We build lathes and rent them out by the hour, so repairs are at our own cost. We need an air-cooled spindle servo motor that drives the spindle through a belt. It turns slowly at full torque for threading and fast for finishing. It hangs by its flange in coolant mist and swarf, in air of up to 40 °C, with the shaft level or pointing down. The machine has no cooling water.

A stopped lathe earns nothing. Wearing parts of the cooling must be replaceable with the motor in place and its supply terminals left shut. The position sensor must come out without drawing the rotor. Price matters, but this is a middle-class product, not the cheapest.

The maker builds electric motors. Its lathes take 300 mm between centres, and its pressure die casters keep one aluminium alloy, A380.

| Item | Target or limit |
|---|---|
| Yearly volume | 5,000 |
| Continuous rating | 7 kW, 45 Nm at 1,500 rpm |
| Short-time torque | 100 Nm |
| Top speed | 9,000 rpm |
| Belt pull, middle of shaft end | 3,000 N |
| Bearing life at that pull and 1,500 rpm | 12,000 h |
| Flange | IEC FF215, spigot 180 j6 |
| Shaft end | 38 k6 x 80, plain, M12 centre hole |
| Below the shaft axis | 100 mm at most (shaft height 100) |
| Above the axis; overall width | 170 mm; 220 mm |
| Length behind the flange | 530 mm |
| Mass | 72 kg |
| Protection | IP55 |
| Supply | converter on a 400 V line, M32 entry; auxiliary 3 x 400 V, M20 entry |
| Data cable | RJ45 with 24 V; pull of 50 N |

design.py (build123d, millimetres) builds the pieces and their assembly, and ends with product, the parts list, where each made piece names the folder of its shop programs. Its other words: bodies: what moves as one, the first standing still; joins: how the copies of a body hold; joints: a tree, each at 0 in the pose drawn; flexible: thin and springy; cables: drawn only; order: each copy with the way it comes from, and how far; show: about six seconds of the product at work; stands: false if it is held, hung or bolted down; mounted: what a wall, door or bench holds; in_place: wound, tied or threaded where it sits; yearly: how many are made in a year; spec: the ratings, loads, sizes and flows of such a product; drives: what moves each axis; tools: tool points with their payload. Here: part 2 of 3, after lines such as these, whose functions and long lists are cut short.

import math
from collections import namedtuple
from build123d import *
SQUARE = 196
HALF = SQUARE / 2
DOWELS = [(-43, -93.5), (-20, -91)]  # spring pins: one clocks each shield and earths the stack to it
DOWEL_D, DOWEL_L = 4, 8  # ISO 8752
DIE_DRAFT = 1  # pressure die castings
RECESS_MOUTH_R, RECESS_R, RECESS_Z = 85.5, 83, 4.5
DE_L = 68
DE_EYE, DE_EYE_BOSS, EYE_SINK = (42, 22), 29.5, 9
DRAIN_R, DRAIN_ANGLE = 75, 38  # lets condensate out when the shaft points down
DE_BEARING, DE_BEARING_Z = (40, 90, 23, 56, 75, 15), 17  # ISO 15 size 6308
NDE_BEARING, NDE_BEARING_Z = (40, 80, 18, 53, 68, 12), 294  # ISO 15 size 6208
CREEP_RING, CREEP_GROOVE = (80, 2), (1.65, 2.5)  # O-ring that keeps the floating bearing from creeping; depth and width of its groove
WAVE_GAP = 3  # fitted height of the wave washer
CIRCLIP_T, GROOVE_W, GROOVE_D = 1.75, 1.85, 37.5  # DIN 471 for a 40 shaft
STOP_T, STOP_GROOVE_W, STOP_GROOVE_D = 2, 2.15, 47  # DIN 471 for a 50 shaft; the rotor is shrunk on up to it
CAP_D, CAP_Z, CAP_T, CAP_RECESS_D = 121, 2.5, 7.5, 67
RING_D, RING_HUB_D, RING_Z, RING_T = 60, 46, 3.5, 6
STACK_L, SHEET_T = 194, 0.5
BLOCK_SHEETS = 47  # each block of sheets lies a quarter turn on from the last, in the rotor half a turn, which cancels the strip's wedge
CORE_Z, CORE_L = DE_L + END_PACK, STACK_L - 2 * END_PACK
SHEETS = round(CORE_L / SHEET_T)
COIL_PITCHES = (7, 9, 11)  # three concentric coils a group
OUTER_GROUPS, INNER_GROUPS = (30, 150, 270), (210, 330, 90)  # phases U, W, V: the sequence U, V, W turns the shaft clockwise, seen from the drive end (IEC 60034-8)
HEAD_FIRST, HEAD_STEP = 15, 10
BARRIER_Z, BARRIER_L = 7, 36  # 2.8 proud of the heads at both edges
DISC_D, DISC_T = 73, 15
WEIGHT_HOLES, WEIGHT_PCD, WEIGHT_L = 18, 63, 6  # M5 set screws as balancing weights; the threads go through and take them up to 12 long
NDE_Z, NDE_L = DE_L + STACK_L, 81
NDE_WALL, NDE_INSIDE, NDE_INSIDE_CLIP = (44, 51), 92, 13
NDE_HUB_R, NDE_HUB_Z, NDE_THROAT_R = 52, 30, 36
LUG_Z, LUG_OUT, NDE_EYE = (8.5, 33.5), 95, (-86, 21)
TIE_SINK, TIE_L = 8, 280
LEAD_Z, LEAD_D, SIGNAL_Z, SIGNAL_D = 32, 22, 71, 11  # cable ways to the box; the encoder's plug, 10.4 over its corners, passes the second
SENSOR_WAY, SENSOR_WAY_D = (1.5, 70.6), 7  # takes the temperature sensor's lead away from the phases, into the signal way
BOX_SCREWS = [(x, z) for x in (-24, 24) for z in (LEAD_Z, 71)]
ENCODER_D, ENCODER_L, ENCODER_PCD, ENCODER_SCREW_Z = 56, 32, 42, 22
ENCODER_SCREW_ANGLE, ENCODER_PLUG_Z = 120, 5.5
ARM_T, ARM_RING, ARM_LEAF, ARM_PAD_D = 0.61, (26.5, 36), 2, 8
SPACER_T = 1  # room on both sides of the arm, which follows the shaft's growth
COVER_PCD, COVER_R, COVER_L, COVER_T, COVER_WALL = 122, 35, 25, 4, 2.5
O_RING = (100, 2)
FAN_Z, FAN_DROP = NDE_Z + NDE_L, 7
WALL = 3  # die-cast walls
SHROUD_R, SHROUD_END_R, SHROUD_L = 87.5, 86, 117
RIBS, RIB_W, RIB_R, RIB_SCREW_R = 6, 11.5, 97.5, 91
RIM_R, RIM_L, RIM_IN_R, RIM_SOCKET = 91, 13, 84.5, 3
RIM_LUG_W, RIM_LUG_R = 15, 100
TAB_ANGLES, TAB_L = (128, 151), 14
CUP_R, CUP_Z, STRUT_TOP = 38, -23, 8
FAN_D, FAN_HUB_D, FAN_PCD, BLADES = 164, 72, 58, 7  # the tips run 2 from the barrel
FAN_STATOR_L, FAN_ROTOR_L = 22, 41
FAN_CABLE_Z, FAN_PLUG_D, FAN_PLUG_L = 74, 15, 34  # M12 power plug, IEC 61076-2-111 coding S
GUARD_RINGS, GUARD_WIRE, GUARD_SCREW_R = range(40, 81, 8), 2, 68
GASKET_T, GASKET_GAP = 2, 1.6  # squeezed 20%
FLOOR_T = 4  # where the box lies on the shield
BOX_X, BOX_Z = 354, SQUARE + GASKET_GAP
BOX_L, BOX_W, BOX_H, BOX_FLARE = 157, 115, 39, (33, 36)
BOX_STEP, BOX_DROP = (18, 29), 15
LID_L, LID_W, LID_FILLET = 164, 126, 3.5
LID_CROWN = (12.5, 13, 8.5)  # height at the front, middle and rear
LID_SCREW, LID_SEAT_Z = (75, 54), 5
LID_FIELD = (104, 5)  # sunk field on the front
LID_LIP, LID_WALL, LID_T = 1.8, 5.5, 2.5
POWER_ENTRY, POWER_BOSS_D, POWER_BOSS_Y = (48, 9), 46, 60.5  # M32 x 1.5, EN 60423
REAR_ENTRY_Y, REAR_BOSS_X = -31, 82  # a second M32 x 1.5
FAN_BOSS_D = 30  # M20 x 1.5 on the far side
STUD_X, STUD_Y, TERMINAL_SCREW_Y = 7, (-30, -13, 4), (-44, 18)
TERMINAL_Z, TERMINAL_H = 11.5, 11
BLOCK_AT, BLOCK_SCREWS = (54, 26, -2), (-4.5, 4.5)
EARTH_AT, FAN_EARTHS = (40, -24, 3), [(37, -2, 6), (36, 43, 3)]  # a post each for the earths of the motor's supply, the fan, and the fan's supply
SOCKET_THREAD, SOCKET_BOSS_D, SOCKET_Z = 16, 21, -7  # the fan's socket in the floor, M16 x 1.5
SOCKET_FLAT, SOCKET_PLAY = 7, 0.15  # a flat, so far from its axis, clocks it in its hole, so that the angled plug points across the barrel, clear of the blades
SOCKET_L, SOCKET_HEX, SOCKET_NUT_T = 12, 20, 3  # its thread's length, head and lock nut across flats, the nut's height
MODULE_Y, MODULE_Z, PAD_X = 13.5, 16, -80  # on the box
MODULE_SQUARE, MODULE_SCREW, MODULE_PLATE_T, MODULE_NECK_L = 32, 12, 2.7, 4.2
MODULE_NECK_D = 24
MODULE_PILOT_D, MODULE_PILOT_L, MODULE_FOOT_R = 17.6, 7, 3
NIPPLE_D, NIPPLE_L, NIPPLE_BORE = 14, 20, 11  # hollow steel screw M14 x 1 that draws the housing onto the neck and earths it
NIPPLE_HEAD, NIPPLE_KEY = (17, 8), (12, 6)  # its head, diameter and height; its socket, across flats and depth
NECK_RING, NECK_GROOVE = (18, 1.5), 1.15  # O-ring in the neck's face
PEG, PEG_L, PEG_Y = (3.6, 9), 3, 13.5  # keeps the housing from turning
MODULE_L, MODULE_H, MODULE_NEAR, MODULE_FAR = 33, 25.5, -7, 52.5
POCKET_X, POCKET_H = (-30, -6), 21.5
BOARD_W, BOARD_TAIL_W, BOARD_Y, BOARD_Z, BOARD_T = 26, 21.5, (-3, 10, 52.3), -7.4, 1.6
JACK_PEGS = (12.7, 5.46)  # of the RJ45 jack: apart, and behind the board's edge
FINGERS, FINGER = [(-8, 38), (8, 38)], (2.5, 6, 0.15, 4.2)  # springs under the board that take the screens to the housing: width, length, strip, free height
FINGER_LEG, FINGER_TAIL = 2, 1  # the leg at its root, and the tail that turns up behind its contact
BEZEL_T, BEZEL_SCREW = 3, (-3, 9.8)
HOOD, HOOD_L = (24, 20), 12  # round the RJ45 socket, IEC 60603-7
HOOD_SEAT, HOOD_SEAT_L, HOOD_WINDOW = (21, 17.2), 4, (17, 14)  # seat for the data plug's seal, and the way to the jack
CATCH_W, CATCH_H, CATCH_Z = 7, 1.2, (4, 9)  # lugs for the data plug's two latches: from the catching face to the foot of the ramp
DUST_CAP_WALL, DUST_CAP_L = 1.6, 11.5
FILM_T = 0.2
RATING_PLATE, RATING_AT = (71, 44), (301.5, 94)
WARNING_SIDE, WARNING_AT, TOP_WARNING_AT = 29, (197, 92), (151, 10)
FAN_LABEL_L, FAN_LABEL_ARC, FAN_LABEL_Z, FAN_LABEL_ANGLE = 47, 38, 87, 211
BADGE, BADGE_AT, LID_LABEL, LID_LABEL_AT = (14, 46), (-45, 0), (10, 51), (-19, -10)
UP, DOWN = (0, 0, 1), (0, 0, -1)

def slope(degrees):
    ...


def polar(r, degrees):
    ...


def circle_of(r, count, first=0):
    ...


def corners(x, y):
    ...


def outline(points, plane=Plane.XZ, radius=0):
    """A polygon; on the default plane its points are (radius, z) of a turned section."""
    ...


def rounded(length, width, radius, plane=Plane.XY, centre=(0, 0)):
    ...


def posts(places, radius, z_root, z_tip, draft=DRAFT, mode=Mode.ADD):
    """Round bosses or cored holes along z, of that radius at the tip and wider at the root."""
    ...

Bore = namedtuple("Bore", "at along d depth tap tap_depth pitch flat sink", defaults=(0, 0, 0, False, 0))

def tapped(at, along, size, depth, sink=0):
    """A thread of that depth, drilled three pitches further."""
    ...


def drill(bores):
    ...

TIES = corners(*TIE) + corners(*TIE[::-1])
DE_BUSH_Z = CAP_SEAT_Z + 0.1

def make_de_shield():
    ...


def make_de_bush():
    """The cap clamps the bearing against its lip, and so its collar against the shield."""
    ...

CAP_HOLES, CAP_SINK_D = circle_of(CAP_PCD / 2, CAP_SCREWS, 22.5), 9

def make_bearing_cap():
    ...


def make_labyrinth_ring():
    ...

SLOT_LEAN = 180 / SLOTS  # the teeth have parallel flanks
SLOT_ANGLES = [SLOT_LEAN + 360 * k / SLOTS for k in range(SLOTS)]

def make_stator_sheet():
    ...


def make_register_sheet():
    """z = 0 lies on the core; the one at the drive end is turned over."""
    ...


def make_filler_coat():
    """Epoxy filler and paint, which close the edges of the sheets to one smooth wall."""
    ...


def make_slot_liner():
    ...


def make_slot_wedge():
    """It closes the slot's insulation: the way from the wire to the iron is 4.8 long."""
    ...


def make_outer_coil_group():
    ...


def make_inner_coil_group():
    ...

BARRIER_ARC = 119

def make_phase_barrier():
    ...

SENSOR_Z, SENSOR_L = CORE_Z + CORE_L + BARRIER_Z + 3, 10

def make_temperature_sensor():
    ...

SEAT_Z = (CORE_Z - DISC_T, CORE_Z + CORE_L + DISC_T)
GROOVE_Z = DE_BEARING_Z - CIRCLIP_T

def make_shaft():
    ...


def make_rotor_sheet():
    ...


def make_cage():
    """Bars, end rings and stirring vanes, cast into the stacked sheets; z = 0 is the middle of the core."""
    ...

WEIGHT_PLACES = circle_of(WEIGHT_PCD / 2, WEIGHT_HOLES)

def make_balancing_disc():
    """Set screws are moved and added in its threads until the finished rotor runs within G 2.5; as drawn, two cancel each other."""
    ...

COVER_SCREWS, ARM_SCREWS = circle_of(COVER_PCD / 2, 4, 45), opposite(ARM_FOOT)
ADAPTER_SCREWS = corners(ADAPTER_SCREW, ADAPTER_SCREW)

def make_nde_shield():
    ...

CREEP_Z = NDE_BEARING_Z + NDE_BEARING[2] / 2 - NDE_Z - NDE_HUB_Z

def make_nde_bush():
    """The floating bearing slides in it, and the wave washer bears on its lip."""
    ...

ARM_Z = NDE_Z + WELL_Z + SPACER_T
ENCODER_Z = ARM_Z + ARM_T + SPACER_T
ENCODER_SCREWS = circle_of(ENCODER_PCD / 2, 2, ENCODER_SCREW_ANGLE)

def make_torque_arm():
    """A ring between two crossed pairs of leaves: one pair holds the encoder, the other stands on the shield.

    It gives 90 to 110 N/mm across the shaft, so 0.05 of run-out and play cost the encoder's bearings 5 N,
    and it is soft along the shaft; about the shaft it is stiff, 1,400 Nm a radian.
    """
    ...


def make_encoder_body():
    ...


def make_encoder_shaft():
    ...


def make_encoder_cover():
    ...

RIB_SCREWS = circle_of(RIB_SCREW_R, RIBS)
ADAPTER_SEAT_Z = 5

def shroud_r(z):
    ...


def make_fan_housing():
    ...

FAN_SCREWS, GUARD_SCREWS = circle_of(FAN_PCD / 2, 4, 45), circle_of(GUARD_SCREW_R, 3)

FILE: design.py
CARRIER_HOLES = [tapped((*p, STRUT_TOP), DOWN, 3, 7) for p in GUARD_SCREWS]
RIM_SEAT_Z = 7


def carrier_casting():
    """The rim with its lugs, and the struts and cup that carry the fan's motor."""
    socket_r = shroud_r(SHROUD_L) + 0.15
    with BuildPart() as part:
        revolve(outline([(RIM_IN_R - 2, 0), (RIM_R, 0), (RIM_R - 0.3, RIM_L - 1), (RIM_R - 1.3, RIM_L), (RIM_IN_R - 2, RIM_L)]), Axis.Z)
        with BuildSketch():
            with PolarLocations(RIM_LUG_R - 7.5, RIBS):
                RectangleRounded(15, RIM_LUG_W, 2)
        extrude(amount=RIM_L, taper=1.5)
        revolve(outline([(0, 0), (socket_r + 0.2, 0), (socket_r, RIM_SOCKET), (RIM_IN_R, RIM_SOCKET), (RIM_IN_R + 0.6, RIM_L), (0, RIM_L)]), Axis.Z, mode=Mode.SUBTRACT)
        tab = [outline([(socket_r + 0.3, 0), (RIM_R, 0), (RIM_R - 0.5, -TAB_L), (socket_r + 0.8, -TAB_L)])]
        with BuildPart(mode=Mode.PRIVATE) as tongue:
            revolve(tab[0].rotate(Axis.Z, TAB_ANGLES[0] - 5), Axis.Z, TAB_ANGLES[1] - TAB_ANGLES[0] + 10)
            width = 2 * RIM_R * math.sin(math.radians(TAB_ANGLES[1] - TAB_ANGLES[0]) / 2)
            side = Plane((0, 0, 0), (*polar(1, sum(TAB_ANGLES) / 2 + 90), 0), (*polar(1, sum(TAB_ANGLES) / 2), 0))
            extrude(outline([(-width / 2, 5), (-width / 2 + 1.5, -TAB_L), (width / 2 - 1.5, -TAB_L), (width / 2, 5)], side, 2), 100, mode=Mode.INTERSECT)
        add(tongue.part)
        with BuildSketch(Plane.XY.offset(RIM_SOCKET)):
            with PolarLocations((CUP_R + RIM_IN_R) / 2, RIBS):
                Rectangle(RIM_IN_R - CUP_R + 4, 5)
        extrude(amount=STRUT_TOP - RIM_SOCKET, taper=4)
        posts(GUARD_SCREWS, 4, RIM_SOCKET, STRUT_TOP, 4)
        revolve(outline([(0, CUP_Z), (CUP_R - 0.7, CUP_Z), (CUP_R, RIM_SOCKET), (CUP_R - 0.2, STRUT_TOP + 1), (CUP_R - WALL + 0.2, STRUT_TOP + 1),
                         (CUP_R - WALL - 0.6, CUP_Z + WALL), (0, CUP_Z + WALL)]), Axis.Z)
        posts(FAN_SCREWS, 2.25, CUP_Z + WALL, CUP_Z, 3, Mode.SUBTRACT)
        posts(RIB_SCREWS, 3.9, RIM_L, RIM_SEAT_Z, 3, Mode.SUBTRACT)
        posts(RIB_SCREWS, 2.25, RIM_SEAT_Z, 0, 3, Mode.SUBTRACT)
    return part.part


def make_fan_carrier():
    casting = carrier_casting()
    with BuildPart() as part:
        add(casting)
        drill(CARRIER_HOLES)
    return part.part


def make_fan_stator():
    """z = 0 is its mounting face; the rotor lies toward -z."""
    r, end = FAN_HUB_D / 2, -FAN_STATOR_L - FAN_ROTOR_L + 4
    with BuildPart() as part:
        revolve(outline([(0, 0), (r - 1, 0), (r, -1), (r, -FAN_STATOR_L), (r - 4, -FAN_STATOR_L), (r - 4, end), (4.05, end), (4.05, -10), (0, -10)]), Axis.Z)
        drill(Bore((*p, 0), DOWN, 4, 9, flat=True) for p in FAN_SCREWS)
    return part.part


def make_fan_rotor():
    """Turning forward, it draws the air through the stack and blows it out at the rear."""
    r, back = FAN_HUB_D / 2, -FAN_STATOR_L - 0.5
    front = back - FAN_ROTOR_L
    with BuildPart() as blade:
        for radius, chord, pitch in ((r - 5, 30, 50), (58, 46, 33), (FAN_D / 2, 60, 25)):
            with BuildSketch(Plane.YZ.offset(radius)):
                with Locations((0, (back + front) / 2)):
                    Rectangle(chord, 1.5, rotation=-pitch)
        loft()
        Cylinder(FAN_D / 2, 200, mode=Mode.INTERSECT)
        Cylinder(r - 1, 200, mode=Mode.SUBTRACT)
    with BuildPart() as part:
        revolve(outline([(0, front), (r - 4, front), (r, front + 4), (r, back), (r - 3.5, back), (r - 3.5, front + 3), (4, front + 3), (4, -12), (0, -12)]), Axis.Z)
        with PolarLocations(0, BLADES):
            add(blade.part)
    return part.part


def make_fan_plug():
    """z = 0 is its shoulder; the nose enters the socket, and the lead leaves toward +y."""
    r = FAN_PLUG_D / 2
    with BuildPart() as part:
        revolve(outline([(0, 8), (5.5, 8), (6, 7.5), (6, 0), (r, 0), (r, -11), (r - 1.5, -11), (r - 1.5, 4 - FAN_PLUG_L), (r - 3, 2.5 - FAN_PLUG_L), (0, 2.5 - FAN_PLUG_L)]), Axis.Z)
        with BuildSketch(Plane.XZ):
            with Locations((0, 9 - FAN_PLUG_L)):
                Circle(5)
        extrude(amount=-18)
    return part.part


def make_fan_socket():
    """z = 0 lies on its boss; it opens downward."""
    r, end = SOCKET_THREAD / 2, -SOCKET_L
    with BuildPart() as part:
        with BuildSketch():
            RegularPolygon(SOCKET_HEX / 2, 6, major_radius=False, rotation=30)
        extrude(amount=4)
        revolve(outline([(0, 6), (6, 6), (6, 0), (r, 0), (r, end + 0.5), (r - 0.5, end), (6, end), (6, end + 9), (0, end + 9)]), Axis.Z)
        with Locations((0, SOCKET_FLAT)):
            Box(SOCKET_THREAD, r, SOCKET_L, align=(Align.CENTER, Align.MIN, Align.MAX), mode=Mode.SUBTRACT)
    return part.part


def make_finger_guard():
    with BuildPart() as part:
        with BuildSketch():
            with PolarLocations((GUARD_RINGS[0] + GUARD_RINGS[-1]) / 2, RIBS):
                Rectangle(GUARD_RINGS[-1] - GUARD_RINGS[0] + GUARD_WIRE, GUARD_WIRE)
            with Locations(*GUARD_SCREWS):
                Circle(3.6)
                Circle(1.7, mode=Mode.SUBTRACT)
        extrude(amount=GUARD_WIRE)
        with Locations((0, 0, 1.35 * GUARD_WIRE)):
            for r in GUARD_RINGS:
                Torus(r, GUARD_WIRE / 2)
    return part.part


# ======== Terminal box

LID_SCREWS = corners(*LID_SCREW)
FLOOR_SCREWS = [(NDE_Z + z - BOX_X, x) for x, z in BOX_SCREWS]
LEAD_X, SIGNAL_X, FAN_CABLE_X = NDE_Z + LEAD_Z - BOX_X, NDE_Z + SIGNAL_Z - BOX_X, FAN_Z + FAN_CABLE_Z - BOX_X
TERMINAL_SCREWS = [(STUD_X, y) for y in TERMINAL_SCREW_Y]
BLOCK_SCREW_AT = [(BLOCK_AT[0] + x, BLOCK_AT[1]) for x in BLOCK_SCREWS]
BOX_TOP_HOLES = [tapped((*p, BOX_H), DOWN, 4, 9) for p in LID_SCREWS] + [tapped((*p, TERMINAL_Z), DOWN, 4, 6.5) for p in TERMINAL_SCREWS] \
    + [tapped((*p, BLOCK_AT[2]), DOWN, 3, 7) for p in BLOCK_SCREW_AT] + [tapped(EARTH_AT, DOWN, 5, 10)] + [tapped(p, DOWN, 4, 9) for p in FAN_EARTHS]
SOCKET_AT, SOCKET_MOUTH_Z = (FAN_CABLE_X, 0, SOCKET_Z), SOCKET_Z - SOCKET_L
BOX_ENTRIES = [Bore((POWER_ENTRY[0], -POWER_BOSS_Y, POWER_ENTRY[1]), (0, 1, 0), 30.5, 12, 32, 10, 1.5, True),
               Bore((REAR_BOSS_X, REAR_ENTRY_Y, POWER_ENTRY[1]), (-1, 0, 0), 30.5, 12, 32, 10, 1.5, True),
               Bore((POWER_ENTRY[0], POWER_BOSS_Y, POWER_ENTRY[1]), (0, -1, 0), 18.5, 12, 20, 10, 1.5, True)]
MODULE_SCREWS = corners(MODULE_SCREW, MODULE_SCREW)
BOX_PAD_HOLES = [tapped((PAD_X, MODULE_Y + y, MODULE_Z + z), (1, 0, 0), 3, 5) for y, z in MODULE_SCREWS]
SIGNAL_LEADS = ((5, -1.3), (2, 3))  # the encoder's and the sensor's: diameter, and y in the signal way
LEAD_GROMMET, SIGNAL_GROMMET = ([(12.4, 0)], 16, 20), (SIGNAL_LEADS, SIGNAL_D + 0.4, 14)  # bores, groove, flange; the slit one is squeezed shut in its hole


def box_tub(inset):
    """The stepped tub: its outside, or, with an inset, the room in it."""
    top = BOX_H if inset else BOX_FLARE[0]
    floor = FLOOR_T if inset else 0
    grow = 2 * (top - BOX_FLARE[0]) * slope(DIE_DRAFT)
    with BuildPart() as part:
        extrude(rounded(BOX_L - 2 * inset + grow, BOX_W - 2 * inset + grow, 3, Plane.XY.offset(top)), top + BOX_DROP - inset, DOWN, taper=DIE_DRAFT)
        step = [(-BOX_L, floor), (BOX_STEP[0] + inset / 2, floor), (BOX_STEP[1] + inset / 2, inset - BOX_DROP), (BOX_STEP[1] + inset / 2, -30), (-BOX_L, -30)]
        extrude(outline(step), BOX_W, both=True, mode=Mode.SUBTRACT)
    return part.part


def box_room():
    with BuildPart() as part:
        add(box_tub(WALL))
        posts(LID_SCREWS, 4.6, -BOX_DROP, BOX_H, DIE_DRAFT, Mode.SUBTRACT)
        posts(TERMINAL_SCREWS, 4.2, 0, TERMINAL_Z, 3, Mode.SUBTRACT)
        posts(BLOCK_SCREW_AT, 3.2, -BOX_DROP, BLOCK_AT[2], 3, Mode.SUBTRACT)
        for (x, y, z), r in ((EARTH_AT, 5), *[(p, 4.2) for p in FAN_EARTHS], (SOCKET_AT, SOCKET_BOSS_D / 2)):
            posts([(x, y)], r, -BOX_DROP, z, 2, Mode.SUBTRACT)
        with BuildSketch(Plane.XY.offset(MODULE_Z + MODULE_SCREW + 3.5)):  # ribs that keep the module's threads blind
            with Locations((PAD_X + 4.7, MODULE_Y)), GridLocations(0, 2 * MODULE_SCREW, 1, 2):
                RectangleRounded(8, 5.4, 1.5)
        extrude(amount=-BOX_FLARE[0], taper=-DIE_DRAFT, mode=Mode.SUBTRACT)
        for x, size in ((LEAD_X, LEAD_GROMMET), (SIGNAL_X, SIGNAL_GROMMET)):
            posts([(x, 0)], size[2] / 2 + 0.2, FLOOR_T, WALL, 5)
    return part.part


def box_casting():
    """As it leaves the die: the entries, the floor's holes and the earths' screw holes are cored, the other small holes are not."""
    with BuildPart() as part:
        add(box_tub(0))
        loft([rounded(BOX_L, BOX_W, 3, Plane.XY.offset(BOX_FLARE[0])), rounded(LID_L - 0.2, LID_W - 0.2, LID_FILLET, Plane.XY.offset(BOX_FLARE[1])),
              rounded(LID_L, LID_W, LID_FILLET, Plane.XY.offset(BOX_H))], ruled=True)
        for entry, d in zip(BOX_ENTRIES, (POWER_BOSS_D, POWER_BOSS_D, FAN_BOSS_D)):
            with BuildSketch(Plane(entry.at, z_dir=entry.along)):
                Circle(d / 2 - 0.3)
            extrude(amount=5, taper=-3)
        extrude(rounded(MODULE_SQUARE + 2, MODULE_SQUARE - 0.4, 2, Plane.YZ.offset(PAD_X + 4), (MODULE_Y, MODULE_Z)), 4, (-1, 0, 0), taper=2)
        posts(FLOOR_SCREWS, 5, 0, -GASKET_GAP, 10)  # feet that limit the squeeze of the gasket
        add(box_room(), mode=Mode.SUBTRACT)
        posts(FLOOR_SCREWS, 2.75, FLOOR_T, -GASKET_GAP, 3, Mode.SUBTRACT)
        for (x, y, z), r in ((EARTH_AT, 1.7), *[(p, 1.3) for p in FAN_EARTHS]):
            posts([(x, y)], r, z, z - 7 * r, 1.5, Mode.SUBTRACT)
        posts([(LEAD_X, 0)], LEAD_GROMMET[1] / 2, WALL, 0, 3, Mode.SUBTRACT)
        posts([(SIGNAL_X, 0)], SIGNAL_D / 2, WALL, 0, 3, Mode.SUBTRACT)
        depth = BOX_DROP + SOCKET_Z
        play = SOCKET_PLAY + depth * slope(3)
        with BuildSketch(Plane((FAN_CABLE_X, 0, -BOX_DROP))) as socket_hole:
            Circle(SOCKET_THREAD / 2 + play)
            with Locations((0, SOCKET_FLAT + play)):
                Rectangle(SOCKET_THREAD, SOCKET_THREAD, align=(Align.CENTER, Align.MIN), mode=Mode.SUBTRACT)
            fillet(socket_hole.vertices(), 1.5)
        extrude(amount=depth, taper=3, mode=Mode.SUBTRACT)
        for at, along, d in [(e.at, e.along, e.d - 0.6) for e in BOX_ENTRIES] + [((PAD_X, MODULE_Y, MODULE_Z), (1, 0, 0), MODULE_PILOT_D + 0.6)]:
            with BuildSketch(Plane(at, z_dir=along)):
                Circle(d / 2)
            extrude(amount=8, taper=2, mode=Mode.SUBTRACT)
    return part.part


def make_terminal_box():
    casting = box_casting()
    with BuildPart() as part:
        add(casting)
        drill(BOX_TOP_HOLES + BOX_ENTRIES + BOX_PAD_HOLES)
    return part.part


def crown_arc(drop=0):
    return [(x, z - drop) for x, z in zip((-LID_L / 2, 0, LID_L / 2), LID_CROWN)]


def crown(drop=0):
    """All that lies above the lid's crown, lowered by drop."""
    front, middle, rear = crown_arc(drop)
    with BuildSketch(Plane.XZ) as sketch:
        with BuildLine():
            ThreePointArc(front, middle, rear)
            Polyline(rear, (rear[0], 30), (front[0], 30), front)
        make_face()
    return sketch.sketch


def lid_room():
    with BuildPart() as part:
        extrude(rounded(LID_L - 2 * LID_WALL, LID_W - 2 * LID_WALL, 3), 15, taper=3)
        extrude(crown(LID_T), LID_W, both=True, mode=Mode.SUBTRACT)
        posts(LID_SCREWS, 6.5, 15, 0, 3, Mode.SUBTRACT)
        extrude(rounded(LID_L - 2 * LID_LIP, LID_W - 2 * LID_LIP, 3), GASKET_GAP, taper=5)
    return part.part


def make_lid():
    with BuildPart() as part:
        extrude(rounded(LID_L, LID_W, LID_FILLET), 15, taper=1.5)
        extrude(crown(), LID_W, both=True, mode=Mode.SUBTRACT)
        fillet(part.faces().filter_by(GeomType.CYLINDER).sort_by(SortBy.AREA)[-1].edges(), 1.2)
        add(lid_room(), mode=Mode.SUBTRACT)
        field = Plane((-LID_L / 2 - 0.1, 0, 5.5), (0, 1, 0), (1, 0, 0))
        extrude(rounded(*LID_FIELD, 1, field), 0.7, taper=15, mode=Mode.SUBTRACT)
        posts(LID_SCREWS, 4.3, 15, LID_SEAT_Z, 3, Mode.SUBTRACT)
        posts(LID_SCREWS, 2.25, LID_SEAT_Z, 0, 3, Mode.SUBTRACT)
    return part.part


def make_lid_gasket():
    with BuildPart() as part:
        with BuildSketch() as sketch:
            RectangleRounded(LID_L - 2 * LID_LIP - 0.6, LID_W - 2 * LID_LIP - 0.6, 3)
            with BuildSketch(mode=Mode.SUBTRACT) as window:
                Rectangle(LID_L - 2 * LID_WALL - 2, LID_W - 2 * LID_WALL - 2)
                chamfer(window.vertices(), 11)
            with Locations(*LID_SCREWS):
                Circle(2.25, mode=Mode.SUBTRACT)
        extrude(amount=GASKET_T)
    return part.part


BOX_GASKET_X, BOX_GASKET_W = (-76.5, FAN_Z - BOX_X), 69


def make_box_gasket():
    """A frame round both cable ways, with a ring round each foot."""
    front, rear = BOX_GASKET_X
    with BuildPart() as part:
        with BuildSketch():
            with Locations(((front + rear) / 2, 0)):
                RectangleRounded(rear - front, BOX_GASKET_W, 4)
                RectangleRounded(rear - front - 9, 30, 3, mode=Mode.SUBTRACT)
            with Locations((sum(x for x, _ in FLOOR_SCREWS) / 4, 0)):
                RectangleRounded(21, BOX_GASKET_W - 9, 3, mode=Mode.SUBTRACT)
            with Locations(*FLOOR_SCREWS):
                Circle(5.5, mode=Mode.SUBTRACT)
            with Locations((SIGNAL_X, 0)):
                Circle(SIGNAL_GROMMET[2] / 2, mode=Mode.SUBTRACT)
        extrude(amount=GASKET_T)
    return part.part


def make_terminal_board():
    middle = sum(TERMINAL_SCREW_Y) / 2
    pitch = STUD_Y[1] - STUD_Y[0]
    with BuildPart() as part:
        extrude(rounded(20, TERMINAL_SCREW_Y[1] - TERMINAL_SCREW_Y[0] + 10, 3, centre=(0, middle)), 5)
        extrude(rounded(20, 3 * pitch + 1.5, 1, centre=(0, middle)), TERMINAL_H)
        with BuildSketch():
            with Locations((0, middle)), GridLocations(0, pitch, 1, 4):
                Rectangle(20, 1.5)
        extrude(amount=TERMINAL_H + 12)
        with BuildSketch():
            with Locations(*[(0, y) for y in STUD_Y]):
                Circle(2.5)
        extrude(amount=TERMINAL_H + 14)
        with Locations(*[(0, y) for y in TERMINAL_SCREW_Y]):
            Hole(2.25)
    return part.part


LUG_T, WASHER_T = 0.8, 1.2
POWER_LUG, EARTH_LUG = (5.3, 10, 20, 5.4, 9), (4.3, 8, 12, 3.2, 5)  # DIN 46234: hole, eye, length from the hole, barrel across and long


def cable_lug(hole, eye, length, barrel, grip):
    with BuildPart() as part:
        with BuildSketch():
            Circle(eye / 2)
            Rectangle(length - grip / 2, barrel - 0.4, align=(Align.MAX, Align.CENTER))
            Circle(hole / 2, mode=Mode.SUBTRACT)
        extrude(amount=LUG_T)
        with BuildSketch(Plane.YZ.offset(-length)):
            with Locations((0, barrel / 2 + 0.1)):
                Circle(barrel / 2)
        extrude(amount=grip)
    return part.part


def make_fan_block():
    with BuildPart() as part:
        extrude(rounded(30, 16, 1), 15)
        with Locations(*[(x, 0, 15) for x in BLOCK_SCREWS]):
            CounterBoreHole(1.7, 3, 5)
        with Locations(*[(x, y, 15) for x in (-10, 0, 10) for y in (-5, 5)]):
            Hole(1.8, 3)
    return part.part


def grommet(bores, groove, flange):
    with BuildPart() as part:
        revolve(outline([(0, -1.5), (flange / 2 - 0.7, -1.5), (flange / 2, 0), (groove / 2, 0), (groove / 2, WALL), (flange / 2, WALL),
                         (flange / 2 - 0.7, WALL + 1.5), (0, WALL + 1.5)]), Axis.Z)
        for d, y in bores:
            with Locations((0, y)):
                Hole(d / 2)
    return part.part


def make_hollow_screw():
    r, top = NIPPLE_HEAD[0] / 2, NIPPLE_HEAD[1]
    with BuildPart() as part:
        revolve(outline([(0, top), (r - 0.5, top), (r, top - 0.5), (r, 0), (NIPPLE_D / 2, 0), (NIPPLE_D / 2, 0.5 - NIPPLE_L), (NIPPLE_D / 2 - 0.5, -NIPPLE_L), (0, -NIPPLE_L)]), Axis.Z)
        with BuildSketch(Plane.XY.offset(top)):
            RegularPolygon(NIPPLE_KEY[0] / 2, 6, major_radius=False)
        extrude(amount=-NIPPLE_KEY[1], mode=Mode.SUBTRACT)
        Hole(NIPPLE_BORE / 2)
    return part.part


def entry_plug(thread, head, height):
    """A domed blanking plug with a cross slot and a moulded-on seal; its thread points to -z."""
    with BuildPart() as part:
        with BuildSketch(Plane.XZ):
            with BuildLine():
                Polyline((0, height), (0, -3), (thread / 2 - 3, -3), (thread / 2 - 3, -8), (thread / 2, -8), (thread / 2, 0), (head / 2, 0), (head / 2, height - 4),
                         (head / 2 - 1.5, height - 2.5))
                TangentArc((0, height), (head / 2 - 1.5, height - 2.5), tangent=(1, 0))
            make_face()
        revolve(axis=Axis.Z)
        with BuildSketch(Plane.XY.offset(height)):
            Rectangle(0.52 * head, 2.2)
            Rectangle(2.2, 0.22 * head)
        extrude(amount=-3, mode=Mode.SUBTRACT)
    return part.part


# ======== Signal module

POCKET_MID, POCKET_W = sum(POCKET_X) / 2, POCKET_X[1] - POCKET_X[0]
MODULE_DRAFT = 0.7
MODULE_HOLES = [tapped((BEZEL_SCREW[0], MODULE_FAR, way * BEZEL_SCREW[1]), (0, -1, 0), 2.5, 6.5) for way in (-1, 1)] \
    + [Bore((0, 0, 0), (-1, 0, 0), NIPPLE_D - 1, 11, NIPPLE_D, 9, 1, True)]
MODULE_SHOULDER = MODULE_PLATE_T + MODULE_NECK_L


def make_module_flange():
    """z = 0 lies on the gasket; the feet limit its squeeze."""
    r, floor = sum(NECK_RING) / 2, MODULE_SHOULDER - NECK_GROOVE
    with BuildPart() as part:
        extrude(rounded(MODULE_SQUARE, MODULE_SQUARE, 3), MODULE_PLATE_T, taper=2)
        posts([(0, 0)], MODULE_NECK_D / 2 - 0.2, MODULE_PLATE_T, MODULE_SHOULDER, 2)
        extrude(rounded(PEG[0] + 0.9, PEG[1] + 0.9, 1.5, Plane.XY.offset(MODULE_PLATE_T), (PEG_Y, 0)), MODULE_NECK_L, taper=2)
        extrude(rounded(*PEG, 1.2, Plane.XY.offset(MODULE_SHOULDER), (PEG_Y, 0)), PEG_L, taper=2)
        posts([(0, 0)], MODULE_PILOT_D / 2 - 0.2, 0, -MODULE_PILOT_L, DIE_DRAFT)
        posts(MODULE_SCREWS, MODULE_FOOT_R, 0, -GASKET_GAP, 3)
        revolve(outline([(r - 1.05, MODULE_SHOULDER), (r - 0.95, floor), (r + 0.95, floor), (r + 1.05, MODULE_SHOULDER)]), Axis.Z, mode=Mode.SUBTRACT)
        posts([(0, 0)], NIPPLE_D / 2 + 0.1, MODULE_SHOULDER, -MODULE_PILOT_L, MODULE_DRAFT, Mode.SUBTRACT)
        posts(MODULE_SCREWS, 1.7, MODULE_PLATE_T, -GASKET_GAP, DIE_DRAFT, Mode.SUBTRACT)
    return part.part

def make_module_gasket():
    notch = MODULE_FOOT_R + 0.3
    with BuildPart() as part:
        with BuildSketch():
            Rectangle(MODULE_SQUARE, MODULE_SQUARE - 1)
            Circle(MODULE_PILOT_D / 2 + 0.3, mode=Mode.SUBTRACT)
            with Locations(*corners(MODULE_SCREW + notch, MODULE_SCREW + notch)):
                RectangleRounded(4 * notch, 4 * notch, notch, mode=Mode.SUBTRACT)
        extrude(amount=GASKET_T)
    return part.part


def module_side(height, near, bulge):
    lean = (MODULE_FAR - near) * slope(MODULE_DRAFT)
    with BuildSketch(Plane.YZ) as sketch:
        Polygon((near, lean - height / 2), (MODULE_FAR, -height / 2), (MODULE_FAR, height / 2), (near, height / 2 - lean), align=None)
        fillet(sketch.vertices().group_by(Axis.X)[0], 1.5)
        Circle(bulge)
    return sketch.sketch


def module_room():
    mouth = Plane((POCKET_MID, MODULE_FAR, 0), (1, 0, 0), (0, -1, 0))
    with BuildPart() as part:
        extrude(rounded(POCKET_W, POCKET_H + 2, 1, mouth), MODULE_FAR + 12, taper=MODULE_DRAFT)
        extrude(module_side(POCKET_H, MODULE_NEAR + 2.5, MODULE_NECK_D / 2 - 3), MODULE_L, (-1, 0, 0), mode=Mode.INTERSECT)
        groove = [rounded(BOARD_W + 0.3 + grow, BOARD_T + 0.2 + grow, 0.3, mouth.offset(depth), (0, BOARD_Z + BOARD_T / 2))
                  for depth, grow in ((0, 0.75), (MODULE_FAR - BOARD_Y[1] + 0.1, 0))]
        loft(groove)
    return part.part


def module_casting():
    with BuildPart() as part:
        extrude(module_side(MODULE_H, MODULE_NEAR, MODULE_NECK_D / 2), MODULE_L, (-1, 0, 0))
        add(module_room(), mode=Mode.SUBTRACT)
        with BuildSketch(Plane.YZ):
            Circle(NIPPLE_D / 2 - 0.8)
        extrude(amount=1.5 - POCKET_X[1], dir=(-1, 0, 0), taper=DIE_DRAFT, mode=Mode.SUBTRACT)
        extrude(rounded(PEG[0] + 0.2, PEG[1] + 0.2, 1.2, Plane.YZ, (PEG_Y, 0)), PEG_L + 0.5, (-1, 0, 0), taper=2, mode=Mode.SUBTRACT)
        extrude(rounded(34, 9, 1, Plane.YZ.offset(-MODULE_L), (22, 0)), 0.5, taper=10, mode=Mode.SUBTRACT)
    return part.part


def make_module_housing():
    casting = module_casting()
    with BuildPart() as part:
        add(casting)
        drill(MODULE_HOLES)
    return part.part


BEZEL_SCREWS = [(BEZEL_SCREW[0] - POCKET_MID, way * BEZEL_SCREW[1]) for way in (-1, 1)]


def make_socket_bezel():
    """z = 0 lies on the housing's mouth and shuts the board in. The sealed data plug slides up the ramps, hooks behind the lugs and presses its seal into the seat."""
    rim, (face, foot), wall = BEZEL_T + HOOD_L, [BEZEL_T + z for z in CATCH_Z], HOOD[1] / 2
    with BuildPart() as part:
        extrude(rounded(MODULE_L, MODULE_H, 1, centre=(-MODULE_L / 2 - POCKET_MID, 0)), BEZEL_T, taper=2)
        extrude(rounded(*HOOD, 3, Plane.XY.offset(BEZEL_T)), HOOD_L, taper=DIE_DRAFT)
        for way in (1, -1):
            catch = [(wall - 1, face), (wall + CATCH_H, face), (wall + CATCH_H - 0.05, face + 1.5), (wall - 0.3, foot), (wall - 1, foot)]
            extrude(outline([(way * y, z) for y, z in catch], Plane.YZ), CATCH_W / 2, both=True)
        extrude(rounded(*HOOD_SEAT, 1.8, Plane.XY.offset(rim)), HOOD_SEAT_L, DOWN, taper=2, mode=Mode.SUBTRACT)
        extrude(rounded(*HOOD_WINDOW, 1.5, Plane.XY.offset(rim - HOOD_SEAT_L)), rim - HOOD_SEAT_L, DOWN, taper=1.8, mode=Mode.SUBTRACT)
        posts(BEZEL_SCREWS, 1.4, 0, BEZEL_T, 2, Mode.SUBTRACT)
    return part.part


def make_dust_cap():
    """z = 0 is its mouth; it is stretched a little over the hood, and its two ridges cover the lugs."""
    inside = [size - 0.4 for size in HOOD]
    outside = [size + 2 * DUST_CAP_WALL for size in inside]
    depth, channel = DUST_CAP_L - 2, (CATCH_W + 1, HOOD[1] + 2 * CATCH_H + 0.4)
    with BuildPart() as part:
        extrude(rounded(*outside, 4, Plane.XY.offset(depth)), depth, DOWN, taper=DIE_DRAFT)
        extrude(rounded(channel[0] + 3, channel[1] + 2.7, 1.5, Plane.XY.offset(depth)), depth, DOWN, taper=DIE_DRAFT)
        extrude(rounded(outside[0] + 2, outside[1], 4, Plane.XY.offset(depth)), 2, taper=5)
        extrude(rounded(channel[0] + 3, channel[1] + 4.7, 1.5, Plane.XY.offset(depth), (0, 1)), 2, taper=5)  # it ends in a finger tab
        extrude(rounded(*inside, 3), depth, taper=DIE_DRAFT, mode=Mode.SUBTRACT)
        extrude(rounded(*channel, 0.5), depth, taper=DIE_DRAFT, mode=Mode.SUBTRACT)
    return part.part


BOARD_OUTLINE = [(way * w / 2, y) for way in (1, -1)
                 for w, y in ((BOARD_TAIL_W, BOARD_Y[0]), (BOARD_TAIL_W, BOARD_Y[1] - 1), (BOARD_TAIL_W + 2, BOARD_Y[1]), (BOARD_W, BOARD_Y[1]), (BOARD_W, BOARD_Y[2]))[::way]]


def make_signal_board():
    with BuildPart() as part:
        extrude(outline(BOARD_OUTLINE, Plane.XY), BOARD_T)
        with Locations((0, BOARD_Y[2] - JACK_PEGS[1])), GridLocations(JACK_PEGS[0], 0, 2, 1):
            Hole(3.25 / 2)
    return part.part


def make_screen_spring():
    """z = 0 is soldered under the board; it is drawn free. Its root leads into the pocket, whose floor presses it in, and it holds the board against the roof of its groove."""
    width, length, strip, height = FINGER
    contact = -height - 0.05
    with BuildPart() as part:
        with BuildSketch(Plane.YZ):
            with BuildLine():
                FilletPolyline((length / 2, -strip / 2), (-length / 2, -strip / 2), (-length / 2, -FINGER_LEG), (length / 2 - FINGER_TAIL, contact + strip / 2),
                               (length / 2, contact + FINGER_TAIL * 0.6), radius=0.5)
            trace(line_width=strip)
        extrude(amount=width / 2, both=True)
    return part.part


# ======== Labels

def film(length, width):
    with BuildPart() as part:
        extrude(rounded(length, width, 1.5), FILM_T)
    return part.part


def make_rating_plate():
    return film(*RATING_PLATE)


def make_badge():
    return film(*BADGE)


def make_lid_label():
    return film(*LID_LABEL)


def make_heat_warning():
    with BuildPart() as part:
        extrude(outline(circle_of(WARNING_SIDE / math.sqrt(3), 3, 90), Plane.XY, 1.2), FILM_T)
    return part.part


FAN_LABEL_R = shroud_r(FAN_LABEL_Z)


def make_fan_label():
    r, half = FAN_LABEL_R, FAN_LABEL_L / 2
    with BuildPart() as part:
        revolve(outline([(r, -half), (r + FILM_T, -half), (r + FILM_T, half), (r, half)]), Axis.Z, FAN_LABEL_ARC)
    return part.part


# ======== Standard parts

def screw(standard, d, length):
    head, height, key = {"ISO4762": {4: (7, 4, 3), 5: (8.5, 5, 4), 6: (10, 6, 5)}, "ISO7045": {2.5: (5, 2.1, 0), 3: (5.6, 2.4, 0), 4: (8, 3.1, 0), 5: (9.5, 3.7, 0)},
                         "ISO10642": {4: (8.96, 0, 2.5)}, "ISO4026": {5: (5, 0, 2.5)}}[standard][d]
    top = {"ISO4762": [(d / 2, 0), (head / 2, 0), (head / 2, 0.9 * height), (0.45 * head, height)],
           "ISO7045": [(d / 2, 0), (head / 2, 0), (head / 2, 0.45 * height), (0.42 * head, 0.8 * height), (0.29 * head, height)],
           "ISO10642": [(d / 2, (d - head) / 2), (head / 2, 0)], "ISO4026": [(d / 2, 0)]}[standard]
    with BuildPart() as part:
        revolve(outline([(0, -length), (0.38 * d, -length), (d / 2, 0.12 * d - length), *top, (0, height)]), Axis.Z)
        with BuildSketch(Plane.XY.offset(height)):
            if key:
                RegularPolygon(key / 2, 6, major_radius=False)
            else:
                Rectangle(0.5 * head, 0.12 * head)
                Rectangle(0.12 * head, 0.5 * head)
        extrude(amount=-0.5 * d, mode=Mode.SUBTRACT)
    return part.part


def ring(bore, outside, height):
    with BuildPart() as part:
        revolve(outline([(bore / 2, 0), (outside / 2, 0), (outside / 2, height), (bore / 2, height)]), Axis.Z)
    return part.part


def hex_nut(d, flats, height):
    with BuildPart() as part:
        with BuildSketch():
            RegularPolygon(flats / 2, 6, major_radius=False)
            Circle(d / 2, mode=Mode.SUBTRACT)
        extrude(amount=height)
    return part.part


def make_dowel():
    with BuildPart() as part:
        Cylinder(DOWEL_D / 2, DOWEL_L, align=(Align.CENTER, Align.CENTER, Align.MIN))
        chamfer(part.edges().filter_by(GeomType.CIRCLE), 0.4)
        Hole(DOWEL_D / 2 - 0.8)
    return part.part


def inner_ring(size):
    """With its balls."""
    bore, outside, width, land, _, ball = size
    with BuildPart() as part:
        revolve(outline([(bore / 2, 1), (bore / 2 + 1, 0), (land / 2, 0), (land / 2, width), (bore / 2 + 1, width), (bore / 2, width - 1)]), Axis.Z)
        with Locations((0, 0, width / 2)), PolarLocations((bore + outside) / 4, 8):
            Sphere(ball / 2, rotation=(0, 90, 0))
    return part.part


def outer_ring(size):
    """With its shields."""
    bore, outside, width, land, rim, ball = size
    half = [(rim / 2, 1.4), (land / 2 + 0.2, 1.4), (land / 2 + 0.2, 0.8), (rim / 2, 0.8), (rim / 2, 0), (outside / 2 - 1, 0), (outside / 2, 1)]
    with BuildPart() as part:
        revolve(outline(half + [(r, width - z) for r, z in half[::-1]]), Axis.Z)
        with Locations((0, 0, width / 2)):
            Torus((bore + outside) / 4, ball / 2 + 0.03, mode=Mode.SUBTRACT)
    return part.part


def circlip(groove, thickness, lug, back):
    r = groove / 2
    with BuildPart() as part:
        with BuildSketch():
            with Locations((-0.8, 0)):
                Circle(r + back - 0.8)
            with Locations((r + (lug - 1) / 2, 0)):
                RectangleRounded(lug + 1, 16, 2)
            Circle(r, mode=Mode.SUBTRACT)
            with Locations((r, 0)):
                Rectangle(16, 4, mode=Mode.SUBTRACT)
            with Locations((r + 3, 5), (r + 3, -5)):
                Circle(1.25, mode=Mode.SUBTRACT)
        extrude(amount=thickness)
    return part.part


def make_wave_washer():
    strip = 0.8
    half = [(3, 0), (24, WAVE_GAP - strip), (29, WAVE_GAP - strip), (35, 0), (41, 0)]
    wave = [(-x, z) for x, z in half[::-1]] + half
    with BuildPart() as part:
        extrude(outline(wave + [(x, z + strip) for x, z in wave[::-1]]), 41, both=True)
        add(ring(70, 79, WAVE_GAP), mode=Mode.INTERSECT)
    return part.part


def o_ring(bore, cord):
    with BuildPart() as part:
        Torus((bore + cord) / 2, cord / 2)
    return part.part


def make_eyebolt():
    with BuildPart() as part:
        revolve(outline([(0, -13), (3.4, -13), (4, -12.4), (4, 0), (10, 0), (10, 3), (7.5, 6.5), (0, 8)]), Axis.Z)
        with Locations((0, 0, 20.5)):
            Torus(14, 4, rotation=(90, 0, 0))
    return part.part


# ======== Places

AXIS = Location(Plane((0, 0, HALF), (0, 1, 0), (1, 0, 0)))
FAN_AXIS = AXIS * Pos(0, -FAN_DROP, FAN_Z)
CARRIER = FAN_AXIS * Pos(0, 0, SHROUD_L)
BOX = Pos(BOX_X, 0, BOX_Z)
MODULE_X = PAD_X - GASKET_GAP - MODULE_SHOULDER
MODULE = BOX * Pos(MODULE_X, MODULE_Y, MODULE_Z)
PAD = BOX * Location(Plane((PAD_X, MODULE_Y, MODULE_Z), (0, 1, 0), (-1, 0, 0)))
BEZEL = MODULE * Location(Plane((POCKET_MID, MODULE_FAR, 0), (1, 0, 0), (0, 1, 0)))
FLIP = Rot(180, 0, 0)
STUD_TOP = TERMINAL_Z + TERMINAL_H
HEAD_END = CORE_Z + CORE_L + HEAD_FIRST + 2.5 * HEAD_STEP - BOX_X


def on_axis(z, x=0, y=0, turn=0):
    return AXIS * Pos(x, y, z) * Rot(0, 0, turn)


def on_lid(x, y):
    """A place on the lid's crown."""
    arc = Edge.make_three_point_arc(*[(x, 0, z) for x, z in crown_arc()])
    u = x / LID_L + 0.5
    return BOX * Pos(0, y, BOX_H) * Location(Plane(arc @ u, arc % u, (arc % u).cross(Vector(0, 1, 0))))


def on_board(socket, height):
    """A point over the signal board, in the box's frame."""
    return MODULE_X + POCKET_MID + socket[0], MODULE_Y + socket[1], MODULE_Z + BOARD_Z + BOARD_T + height


def on_head(r, degrees, x):
    """A point at the rear winding head, in the box's frame."""
    y, z = polar(r, degrees)
    return x, y, HALF + z - BOX_Z


def cable(d, finish, *points):
    """A cable along straight runs between points of the box's frame, with bends of 3.2 diameters."""
    points = [Vector(p) + BOX.position for p in points]
    ways = [(b - a).normalized() for a, b in zip(points, points[1:])]
    through = [(points[0], ways[0])]
    for corner, before, after in zip(points[1:], ways, ways[1:]):
        half = math.radians(before.get_angle(after)) / 2
        radius = 3.2 * d
        middle = corner + (after - before).normalized() * radius * (1 / math.cos(half) - 1)
        through += [(corner - before * radius * math.tan(half), before), (middle, (before + after).normalized()), (corner + after * radius * math.tan(half), after)]
    through.append((points[-1], ways[-1]))
    return {"d": d, "finish": finish, "through": [["frame", [round(v, 2) for v in p], [round(v, 3) for v in way]] for p, way in through]}


def link(start, end, radii, lifts):
    """A sleeved connection between two coil groups, laced to the rear head."""
    return cable(2.5, "#e8e2cc plastic", *[on_head(r, start + (end - start) * k / (len(radii) - 1), HEAD_END + lift) for k, (r, lift) in enumerate(zip(radii, lifts))])


if __name__ == "__main__":
    stator_sheet, register_sheet, rotor_sheet = make_stator_sheet(), make_register_sheet(), make_rotor_sheet()
    liner, wedge, barrier = make_slot_liner(), make_slot_wedge(), make_phase_barrier()
    outer_coils, inner_coils, disc = make_outer_coil_group(), make_inner_coil_group(), make_balancing_disc()
    dowel, eyebolt, warning, lug, nut, washer = make_dowel(), make_eyebolt(), make_heat_warning(), cable_lug(*POWER_LUG), hex_nut(5, 8, 4.7), ring(5.3, 11, WASHER_T)
    tie_bolt, cap_screw, m5, m4 = screw("ISO4762", 6, TIE_L), screw("ISO10642", 4, 16), screw("ISO4762", 5, 12), screw("ISO4762", 4, 12)
    m3_short, m3, m4_pan, m2 = screw("ISO7045", 3, 6), screw("ISO7045", 3, 8), screw("ISO7045", 4, 10), screw("ISO7045", 2.5, 8)
    m4_long, m3_long, m5_long = screw("ISO4762", 4, 14), screw("ISO7045", 3, 16), screw("ISO4762", 5, 16)
    power_plug, spacer, finger = entry_plug(32, 41, 8), ring(3, 6, SPACER_T), make_screen_spring()
    weight, m4_earth, m4_lock = screw("ISO4026", 5, WEIGHT_L), screw("ISO7045", 4, 8), ring(4.3, 8, 1)
    discs = [on_axis(CORE_Z) * FLIP, on_axis(CORE_Z + CORE_L)]
    fan_earths = [BOX * Pos(FAN_EARTHS[0]) * Pos(0, 0, LUG_T), BOX * Pos(FAN_EARTHS[1])]
    core_middle = CORE_Z + CORE_L / 2

    assembly = Compound(children=[
        on_axis(0) * make_de_shield(),  # DE shield-1
        on_axis(DE_BUSH_Z) * make_de_bush(),  # DE bush-1
        on_axis(DE_BEARING_Z) * outer_ring(DE_BEARING),  # DE bearing outer ring-1
        on_axis(DE_BEARING_Z) * inner_ring(DE_BEARING),  # DE bearing inner ring-1
        on_axis(GROOVE_Z) * circlip(GROOVE_D, CIRCLIP_T, 6, 4.4),  # Circlip-1
        on_axis(SEAT_Z[0] - STOP_T) * circlip(STOP_GROOVE_D, STOP_T, 6.9, 5.1),  # Stop ring-1
        on_axis(CAP_Z) * make_bearing_cap(),  # Bearing cap-1
        *[on_axis(CAP_Z, *p) * FLIP * cap_screw for p in CAP_HOLES],  # Cap screw
        on_axis(RING_Z) * make_labyrinth_ring(),  # Labyrinth ring-1
        on_axis(RECESS_Z, *polar(DRAIN_R, DRAIN_ANGLE)) * FLIP * screw("ISO4026", 5, 8),  # Drain screw-1
        on_axis(0) * make_shaft(),  # Shaft-1
        *[on_axis(CORE_Z + k * SHEET_T, turn=180 * (k // BLOCK_SHEETS)) * rotor_sheet for k in range(SHEETS)],  # Rotor sheet
        on_axis(core_middle) * make_cage(),  # Cage-1
        *[place * disc for place in discs],  # Balancing disc
        *[place * Pos(*p, DISC_T) * weight for place in discs for p in WEIGHT_PLACES[WEIGHT_HOLES // 4::WEIGHT_HOLES // 2]],  # Balancing screw
        on_axis(CORE_Z) * Rot(0, 180, 0) * register_sheet,  # Register sheet-1
        on_axis(CORE_Z + CORE_L) * register_sheet,  # Register sheet-2
        *[on_axis(CORE_Z + k * SHEET_T, turn=90 * (k // BLOCK_SHEETS)) * stator_sheet for k in range(SHEETS)],  # Stator sheet
        on_axis(DE_L) * make_filler_coat(),  # Filler coat-1
        *[on_axis(DE_L, turn=a) * liner for a in SLOT_ANGLES],  # Slot liner
        *[on_axis(DE_L, turn=a) * wedge for a in SLOT_ANGLES],  # Slot wedge
        *[on_axis(core_middle, turn=a) * outer_coils for a in OUTER_GROUPS],  # Outer coil group
        *[on_axis(core_middle, turn=a) * inner_coils for a in INNER_GROUPS],  # Inner coil group
        *[on_axis(z, turn=a - BARRIER_ARC / 2) * barrier for z in (CORE_Z - BARRIER_Z - BARRIER_L, CORE_Z + CORE_L + BARRIER_Z) for a in INNER_GROUPS],  # Phase barrier
        on_axis(SENSOR_Z, 0, SENSOR_WAY[1]) * make_temperature_sensor(),  # Temperature sensor-1
        *[on_axis(z, *p) * dowel for z, p in zip((CORE_Z - 0.2 - DOWEL_L, CORE_Z + CORE_L + 0.2), DOWELS)],  # Dowel
        on_axis(NDE_BEARING_Z) * outer_ring(NDE_BEARING),  # NDE bearing outer ring-1
        on_axis(NDE_BEARING_Z) * inner_ring(NDE_BEARING),  # NDE bearing inner ring-1
        on_axis(NDE_BEARING_Z + NDE_BEARING[2]) * make_wave_washer(),  # Wave washer-1
        on_axis(NDE_Z) * make_nde_shield(),  # NDE shield-1
        on_axis(NDE_Z + NDE_HUB_Z) * make_nde_bush(),  # NDE bush-1
        on_axis(NDE_Z + NDE_HUB_Z + CREEP_Z) * o_ring(*CREEP_RING),  # Bearing O-ring-1
        *[on_axis(FAN_Z - TIE_SINK, *p) * tie_bolt for p in TIES],  # Tie bolt
        on_axis(ARM_Z) * make_torque_arm(),  # Torque arm-1
        *[on_axis(ARM_Z + ARM_T, *p) * spacer for p in ENCODER_SCREWS],  # Arm spacer
        *[on_axis(ARM_Z - SPACER_T, *p) * spacer for p in ARM_SCREWS],  # Arm spacer
        on_axis(ENCODER_Z) * make_encoder_body(),  # Encoder body-1
        on_axis(ENCODER_Z) * make_encoder_shaft(),  # Encoder shaft-1
        on_axis(ENCODER_Z + ENCODER_SCREW_Z) * screw("ISO4762", 5, 50),  # Encoder screw-1
        *[on_axis(ARM_Z, *p) * FLIP * m3 for p in ENCODER_SCREWS],  # Arm screw
        *[on_axis(ARM_Z + ARM_T, *p) * m3 for p in ARM_SCREWS],  # Arm screw
        on_axis(FAN_Z + 0.75) * o_ring(*O_RING),  # Cover O-ring-1
        on_axis(FAN_Z) * make_encoder_cover(),  # Encoder cover-1
        *[on_axis(FAN_Z + COVER_T, *p) * m4 for p in COVER_SCREWS],  # Cover screw
        on_axis(FAN_Z) * make_fan_housing(),  # Fan housing-1
        *[on_axis(FAN_Z + ADAPTER_SEAT_Z, *p) * m5_long for p in ADAPTER_SCREWS],  # Housing screw
        CARRIER * make_fan_carrier(),  # Fan carrier-1
        *[CARRIER * Pos(*p, RIM_SEAT_Z) * m4_long for p in RIB_SCREWS],  # Rim screw
        CARRIER * Pos(0, 0, CUP_Z) * make_fan_stator(),  # Fan stator-1
        CARRIER * Pos(0, 0, CUP_Z) * make_fan_rotor(),  # Fan rotor-1
        *[CARRIER * Pos(*p, CUP_Z + WALL) * m4_pan for p in FAN_SCREWS],  # Fan screw
        CARRIER * Pos(0, 0, STRUT_TOP) * make_finger_guard(),  # Finger guard-1
        *[CARRIER * Pos(*p, STRUT_TOP + GUARD_WIRE) * m3_short for p in GUARD_SCREWS],  # Guard screw
        BOX * Pos(FAN_CABLE_X, 0, SOCKET_MOUTH_Z) * make_fan_plug(),  # Fan plug-1
        BOX * Pos(SOCKET_AT) * make_fan_socket(),  # Fan socket-1
        BOX * Pos(FAN_CABLE_X, 0, -BOX_DROP - SOCKET_NUT_T) * hex_nut(SOCKET_THREAD, SOCKET_HEX, SOCKET_NUT_T),  # Socket nut-1
        BOX * Pos(SIGNAL_X, 0, 0) * grommet(*SIGNAL_GROMMET),  # Signal grommet-1
        BOX * Pos(LEAD_X, 0, 0) * grommet(*LEAD_GROMMET),  # Lead grommet-1
        BOX * Pos(0, 0, -(GASKET_GAP + GASKET_T) / 2) * make_box_gasket(),  # Box gasket-1
        BOX * make_terminal_box(),  # Terminal box-1
        *[BOX * Pos(*p, FLOOR_T) * m5 for p in FLOOR_SCREWS],  # Box screw
        BOX * Pos(STUD_X, 0, TERMINAL_Z) * make_terminal_board(),  # Terminal board-1
        *[BOX * Pos(*p, TERMINAL_Z + 5) * m4_pan for p in TERMINAL_SCREWS],  # Terminal screw
        *[BOX * Pos(STUD_X, y, STUD_TOP) * lug for y in STUD_Y],  # Cable lug
        BOX * Pos(FAN_EARTHS[0]) * Rot(0, 0, 180) * cable_lug(*EARTH_LUG),  # Fan earth lug-1
        *[BOX * Pos(STUD_X, y, STUD_TOP + LUG_T) * washer for y in STUD_Y],  # Spring washer
        BOX * Pos(EARTH_AT) * ring(5.3, 10, 1),  # Earth lock washer-1
        *[place * m4_lock for place in fan_earths],  # Fan earth washer
        *[BOX * Pos(STUD_X, y, STUD_TOP + LUG_T + WASHER_T) * nut for y in STUD_Y],  # Terminal nut
        BOX * Pos(EARTH_AT) * Pos(0, 0, 1) * screw("ISO7045", 5, 10),  # Earth screw-1
        *[place * Pos(0, 0, 1) * m4_earth for place in fan_earths],  # Fan earth screw
        BOX * Pos(BLOCK_AT) * make_fan_block(),  # Fan block-1
        *[BOX * Pos(*p, BLOCK_AT[2] + 10) * m3_long for p in BLOCK_SCREW_AT],  # Block screw
        *[BOX * Location(Plane(e.at, Vector(e.along).cross(Vector(UP)), -Vector(e.along))) * power_plug for e in BOX_ENTRIES[:2]],  # Power entry plug
        BOX * Location(Plane(BOX_ENTRIES[2].at, (1, 0, 0), (0, 1, 0))) * entry_plug(20, 26, 6),  # Fan entry plug-1
        BOX * Pos(0, 0, BOX_H + (GASKET_GAP - GASKET_T) / 2) * make_lid_gasket(),  # Lid gasket-1
        BOX * Pos(0, 0, BOX_H) * make_lid(),  # Lid-1
        *[BOX * Pos(*p, BOX_H + LID_SEAT_Z) * m4 for p in LID_SCREWS],  # Lid screw
        PAD * Pos(0, 0, (GASKET_GAP - GASKET_T) / 2) * make_module_gasket(),  # Module gasket-1
        PAD * Pos(0, 0, GASKET_GAP) * make_module_flange(),  # Module flange-1
        *[PAD * Pos(*p, GASKET_GAP + MODULE_PLATE_T) * m3 for p in MODULE_SCREWS],  # Module screw
        MODULE * make_module_housing(),  # Module housing-1
        PAD * Pos(0, 0, GASKET_GAP + MODULE_SHOULDER - NECK_GROOVE / 2) * o_ring(*NECK_RING),  # Neck O-ring-1
        PAD * Pos(0, 0, GASKET_GAP - MODULE_PILOT_L) * FLIP * make_hollow_screw(),  # Hollow screw-1
        MODULE * Pos(POCKET_MID, 0, BOARD_Z) * make_signal_board(),  # Signal board-1
        *[MODULE * Pos(POCKET_MID + x, y, BOARD_Z) * finger for x, y in FINGERS],  # Screen spring
        BEZEL * make_socket_bezel(),  # Socket bezel-1
        *[BEZEL * Pos(*p, BEZEL_T) * m2 for p in BEZEL_SCREWS],  # Bezel screw
        BEZEL * Pos(0, 0, BEZEL_T + HOOD_L + 2 - DUST_CAP_L) * make_dust_cap(),  # Dust cap-1
        Pos(DE_EYE[1], DE_EYE[0], SQUARE) * eyebolt,  # Eyebolt-1
        Pos(NDE_Z + NDE_EYE[1], NDE_EYE[0], SQUARE) * eyebolt,  # Eyebolt-2
        Pos(RATING_AT[0], -HALF, RATING_AT[1]) * Rot(90, 0, 0) * make_rating_plate(),  # Rating plate-1
        Pos(WARNING_AT[0], -HALF, WARNING_AT[1]) * Rot(90, 0, 0) * warning,  # Heat warning-1
        Pos(*TOP_WARNING_AT, SQUARE) * warning,  # Heat warning-2
        FAN_AXIS * Rot(0, 0, FAN_LABEL_ANGLE) * Pos(FAN_LABEL_R, 0, FAN_LABEL_Z) * Rot(0, -math.degrees(math.atan(shroud_r(0) - shroud_r(1))), 0)
        * Pos(-FAN_LABEL_R, 0, 0) * Rot(0, 0, -FAN_LABEL_ARC / 2) * make_fan_label(),  # Fan label-1
        on_lid(*BADGE_AT) * make_badge(),  # Badge-1
        on_lid(*LID_LABEL_AT) * make_lid_label(),  # Lid label-1
    ])


# ======== The product

PAINT = "#4a4b53 paint"
FRONT, REAR, TOP, BELOW, NEAR, FAR = [-1, 0, 0], [1, 0, 0], [0, 0, 1], [0, 0, -1], [0, -1, 0], [0, 1, 0]


def copies(name, count, first=1):
    return [f"{name}-{k}" for k in range(first, first + count)]


def made(name, material, finish=None, **more):
    return {name: {"folder": name.lower().replace(" ", "_"), "material": material, **({"finish": finish} if finish else {}), **more}}


def thread(male, d, pitch, start, end):
    return {"male": male, "d": d, "pitch": pitch, "from": list(start), "to": list(end)}


def put(names, way, travel):
    return {"put": [names] if isinstance(names, str) else names, "from": way, "travel": travel}


def slot_of(angle):
    return SLOT_ANGLES.index(angle % 360) + 1


STATOR_STACK = ["Register sheet-1", *copies("Stator sheet", SHEETS), "Register sheet-2"]
ROTOR_STACK = copies("Rotor sheet", SHEETS)
COIL_GROUPS = dict(zip(copies("Outer coil group", 3) + copies("Inner coil group", 3), OUTER_GROUPS + INNER_GROUPS))
COIL_SLOTS = [(name, slot_of(angle + way * pitch * SLOT_LEAN)) for name, angle in COIL_GROUPS.items() for pitch in COIL_PITCHES for way in (1, -1)]
FAN_MID, PLUG_EXIT, SOCKET_TOP = HALF - FAN_DROP - BOX_Z, 9 - FAN_PLUG_L + SOCKET_MOUTH_Z, SOCKET_Z + 6
LUG_END, LUG_Z_MID, EARTH_TOP = STUD_X - POWER_LUG[2], STUD_TOP + POWER_LUG[3] / 2 + 0.1, FAN_EARTHS[0][2] + EARTH_LUG[3] / 2 + 0.1
(ENCODER_LEAD_D, ENCODER_LEAD_Y), (SENSOR_LEAD_D, SENSOR_LEAD_Y) = SIGNAL_LEADS
ENCODER_PLUG_X, SENSOR_LEVEL, WALL_X = ENCODER_Z + ENCODER_PLUG_Z - BOX_X, HALF + SENSOR_WAY[1] - BOX_Z, NDE_Z + NDE_WALL[0] - BOX_X
ENCODER_NAME = "rotary encoder, sine-cosine 2048 periods, 5 V 0.6 W, cone shaft 9.25 1:10, with a screened lead that plugs in at both ends"
FAN_NAME = f"axial fan {FAN_D} with external-rotor motor, 3 x 400 V 45 W 2700 rpm"

product = {
    "name": "Forced-air asynchronous spindle servo motor, 7 kW",
    "yearly": 5000,
    "pieces": {
        **made("DE shield", "aluminium A356", PAINT),
        **made("NDE shield", "aluminium A356", PAINT),
        # The maker bores both bushes to size after shrinking them in
        **made("DE bush", "steel C45", "steel"),
        **made("NDE bush", "steel C45", "steel"),
        **made("Bearing cap", "steel C45", "zinc steel"),
        **made("Labyrinth ring", "free-cutting steel 11SMnPb30", "zinc steel"),
        **made("Shaft", "steel C45", "steel"),
        **made("Rotor sheet", "electrical steel M400-50A", "steel"),
        **made("Cage", "aluminium A380", "aluminium"),
        **made("Balancing disc", "steel C45", "steel"),
        **made("Stator sheet", "electrical steel M400-50A", "steel"),
        **made("Register sheet", "steel DC01", PAINT),
        **made("Slot liner", "PET", "#e8e2cc plastic", flexible=True),  # pinched to go in; polyester film between two layers of impregnated fleece (DMD, IEC 60626), class F
        **made("Slot wedge", "PET", "#e8e2cc plastic", flexible=True),  # the same laminate
        **made("Phase barrier", "PET", "#e8e2cc plastic"),  # the same laminate
        **made("Torque arm", "stainless spring steel 301", "stainless steel"),
        **made("Encoder cover", "aluminium A380", "aluminium"),

        **made("Fan housing", "aluminium A380", PAINT),
        **made("Fan carrier", "aluminium A380", PAINT),
        **made("Terminal box", "aluminium A380", PAINT),
        **made("Lid", "aluminium A380", PAINT),
        **made("Box gasket", "rubber NBR", "black rubber"),
        **made("Lid gasket", "rubber NBR", "black rubber"),
        **made("Module gasket", "rubber NBR", "black rubber"),
        **made("Module flange", "zinc", PAINT),
        **made("Module housing", "zinc", PAINT),
        **made("Socket bezel", "zinc", PAINT),
        **made("Dust cap", "TPE", "#4a4b53 plastic"),
        **made("Signal board", "FR4"),
        **made("Rating plate", "PET", "#e4e6e6 plastic"),
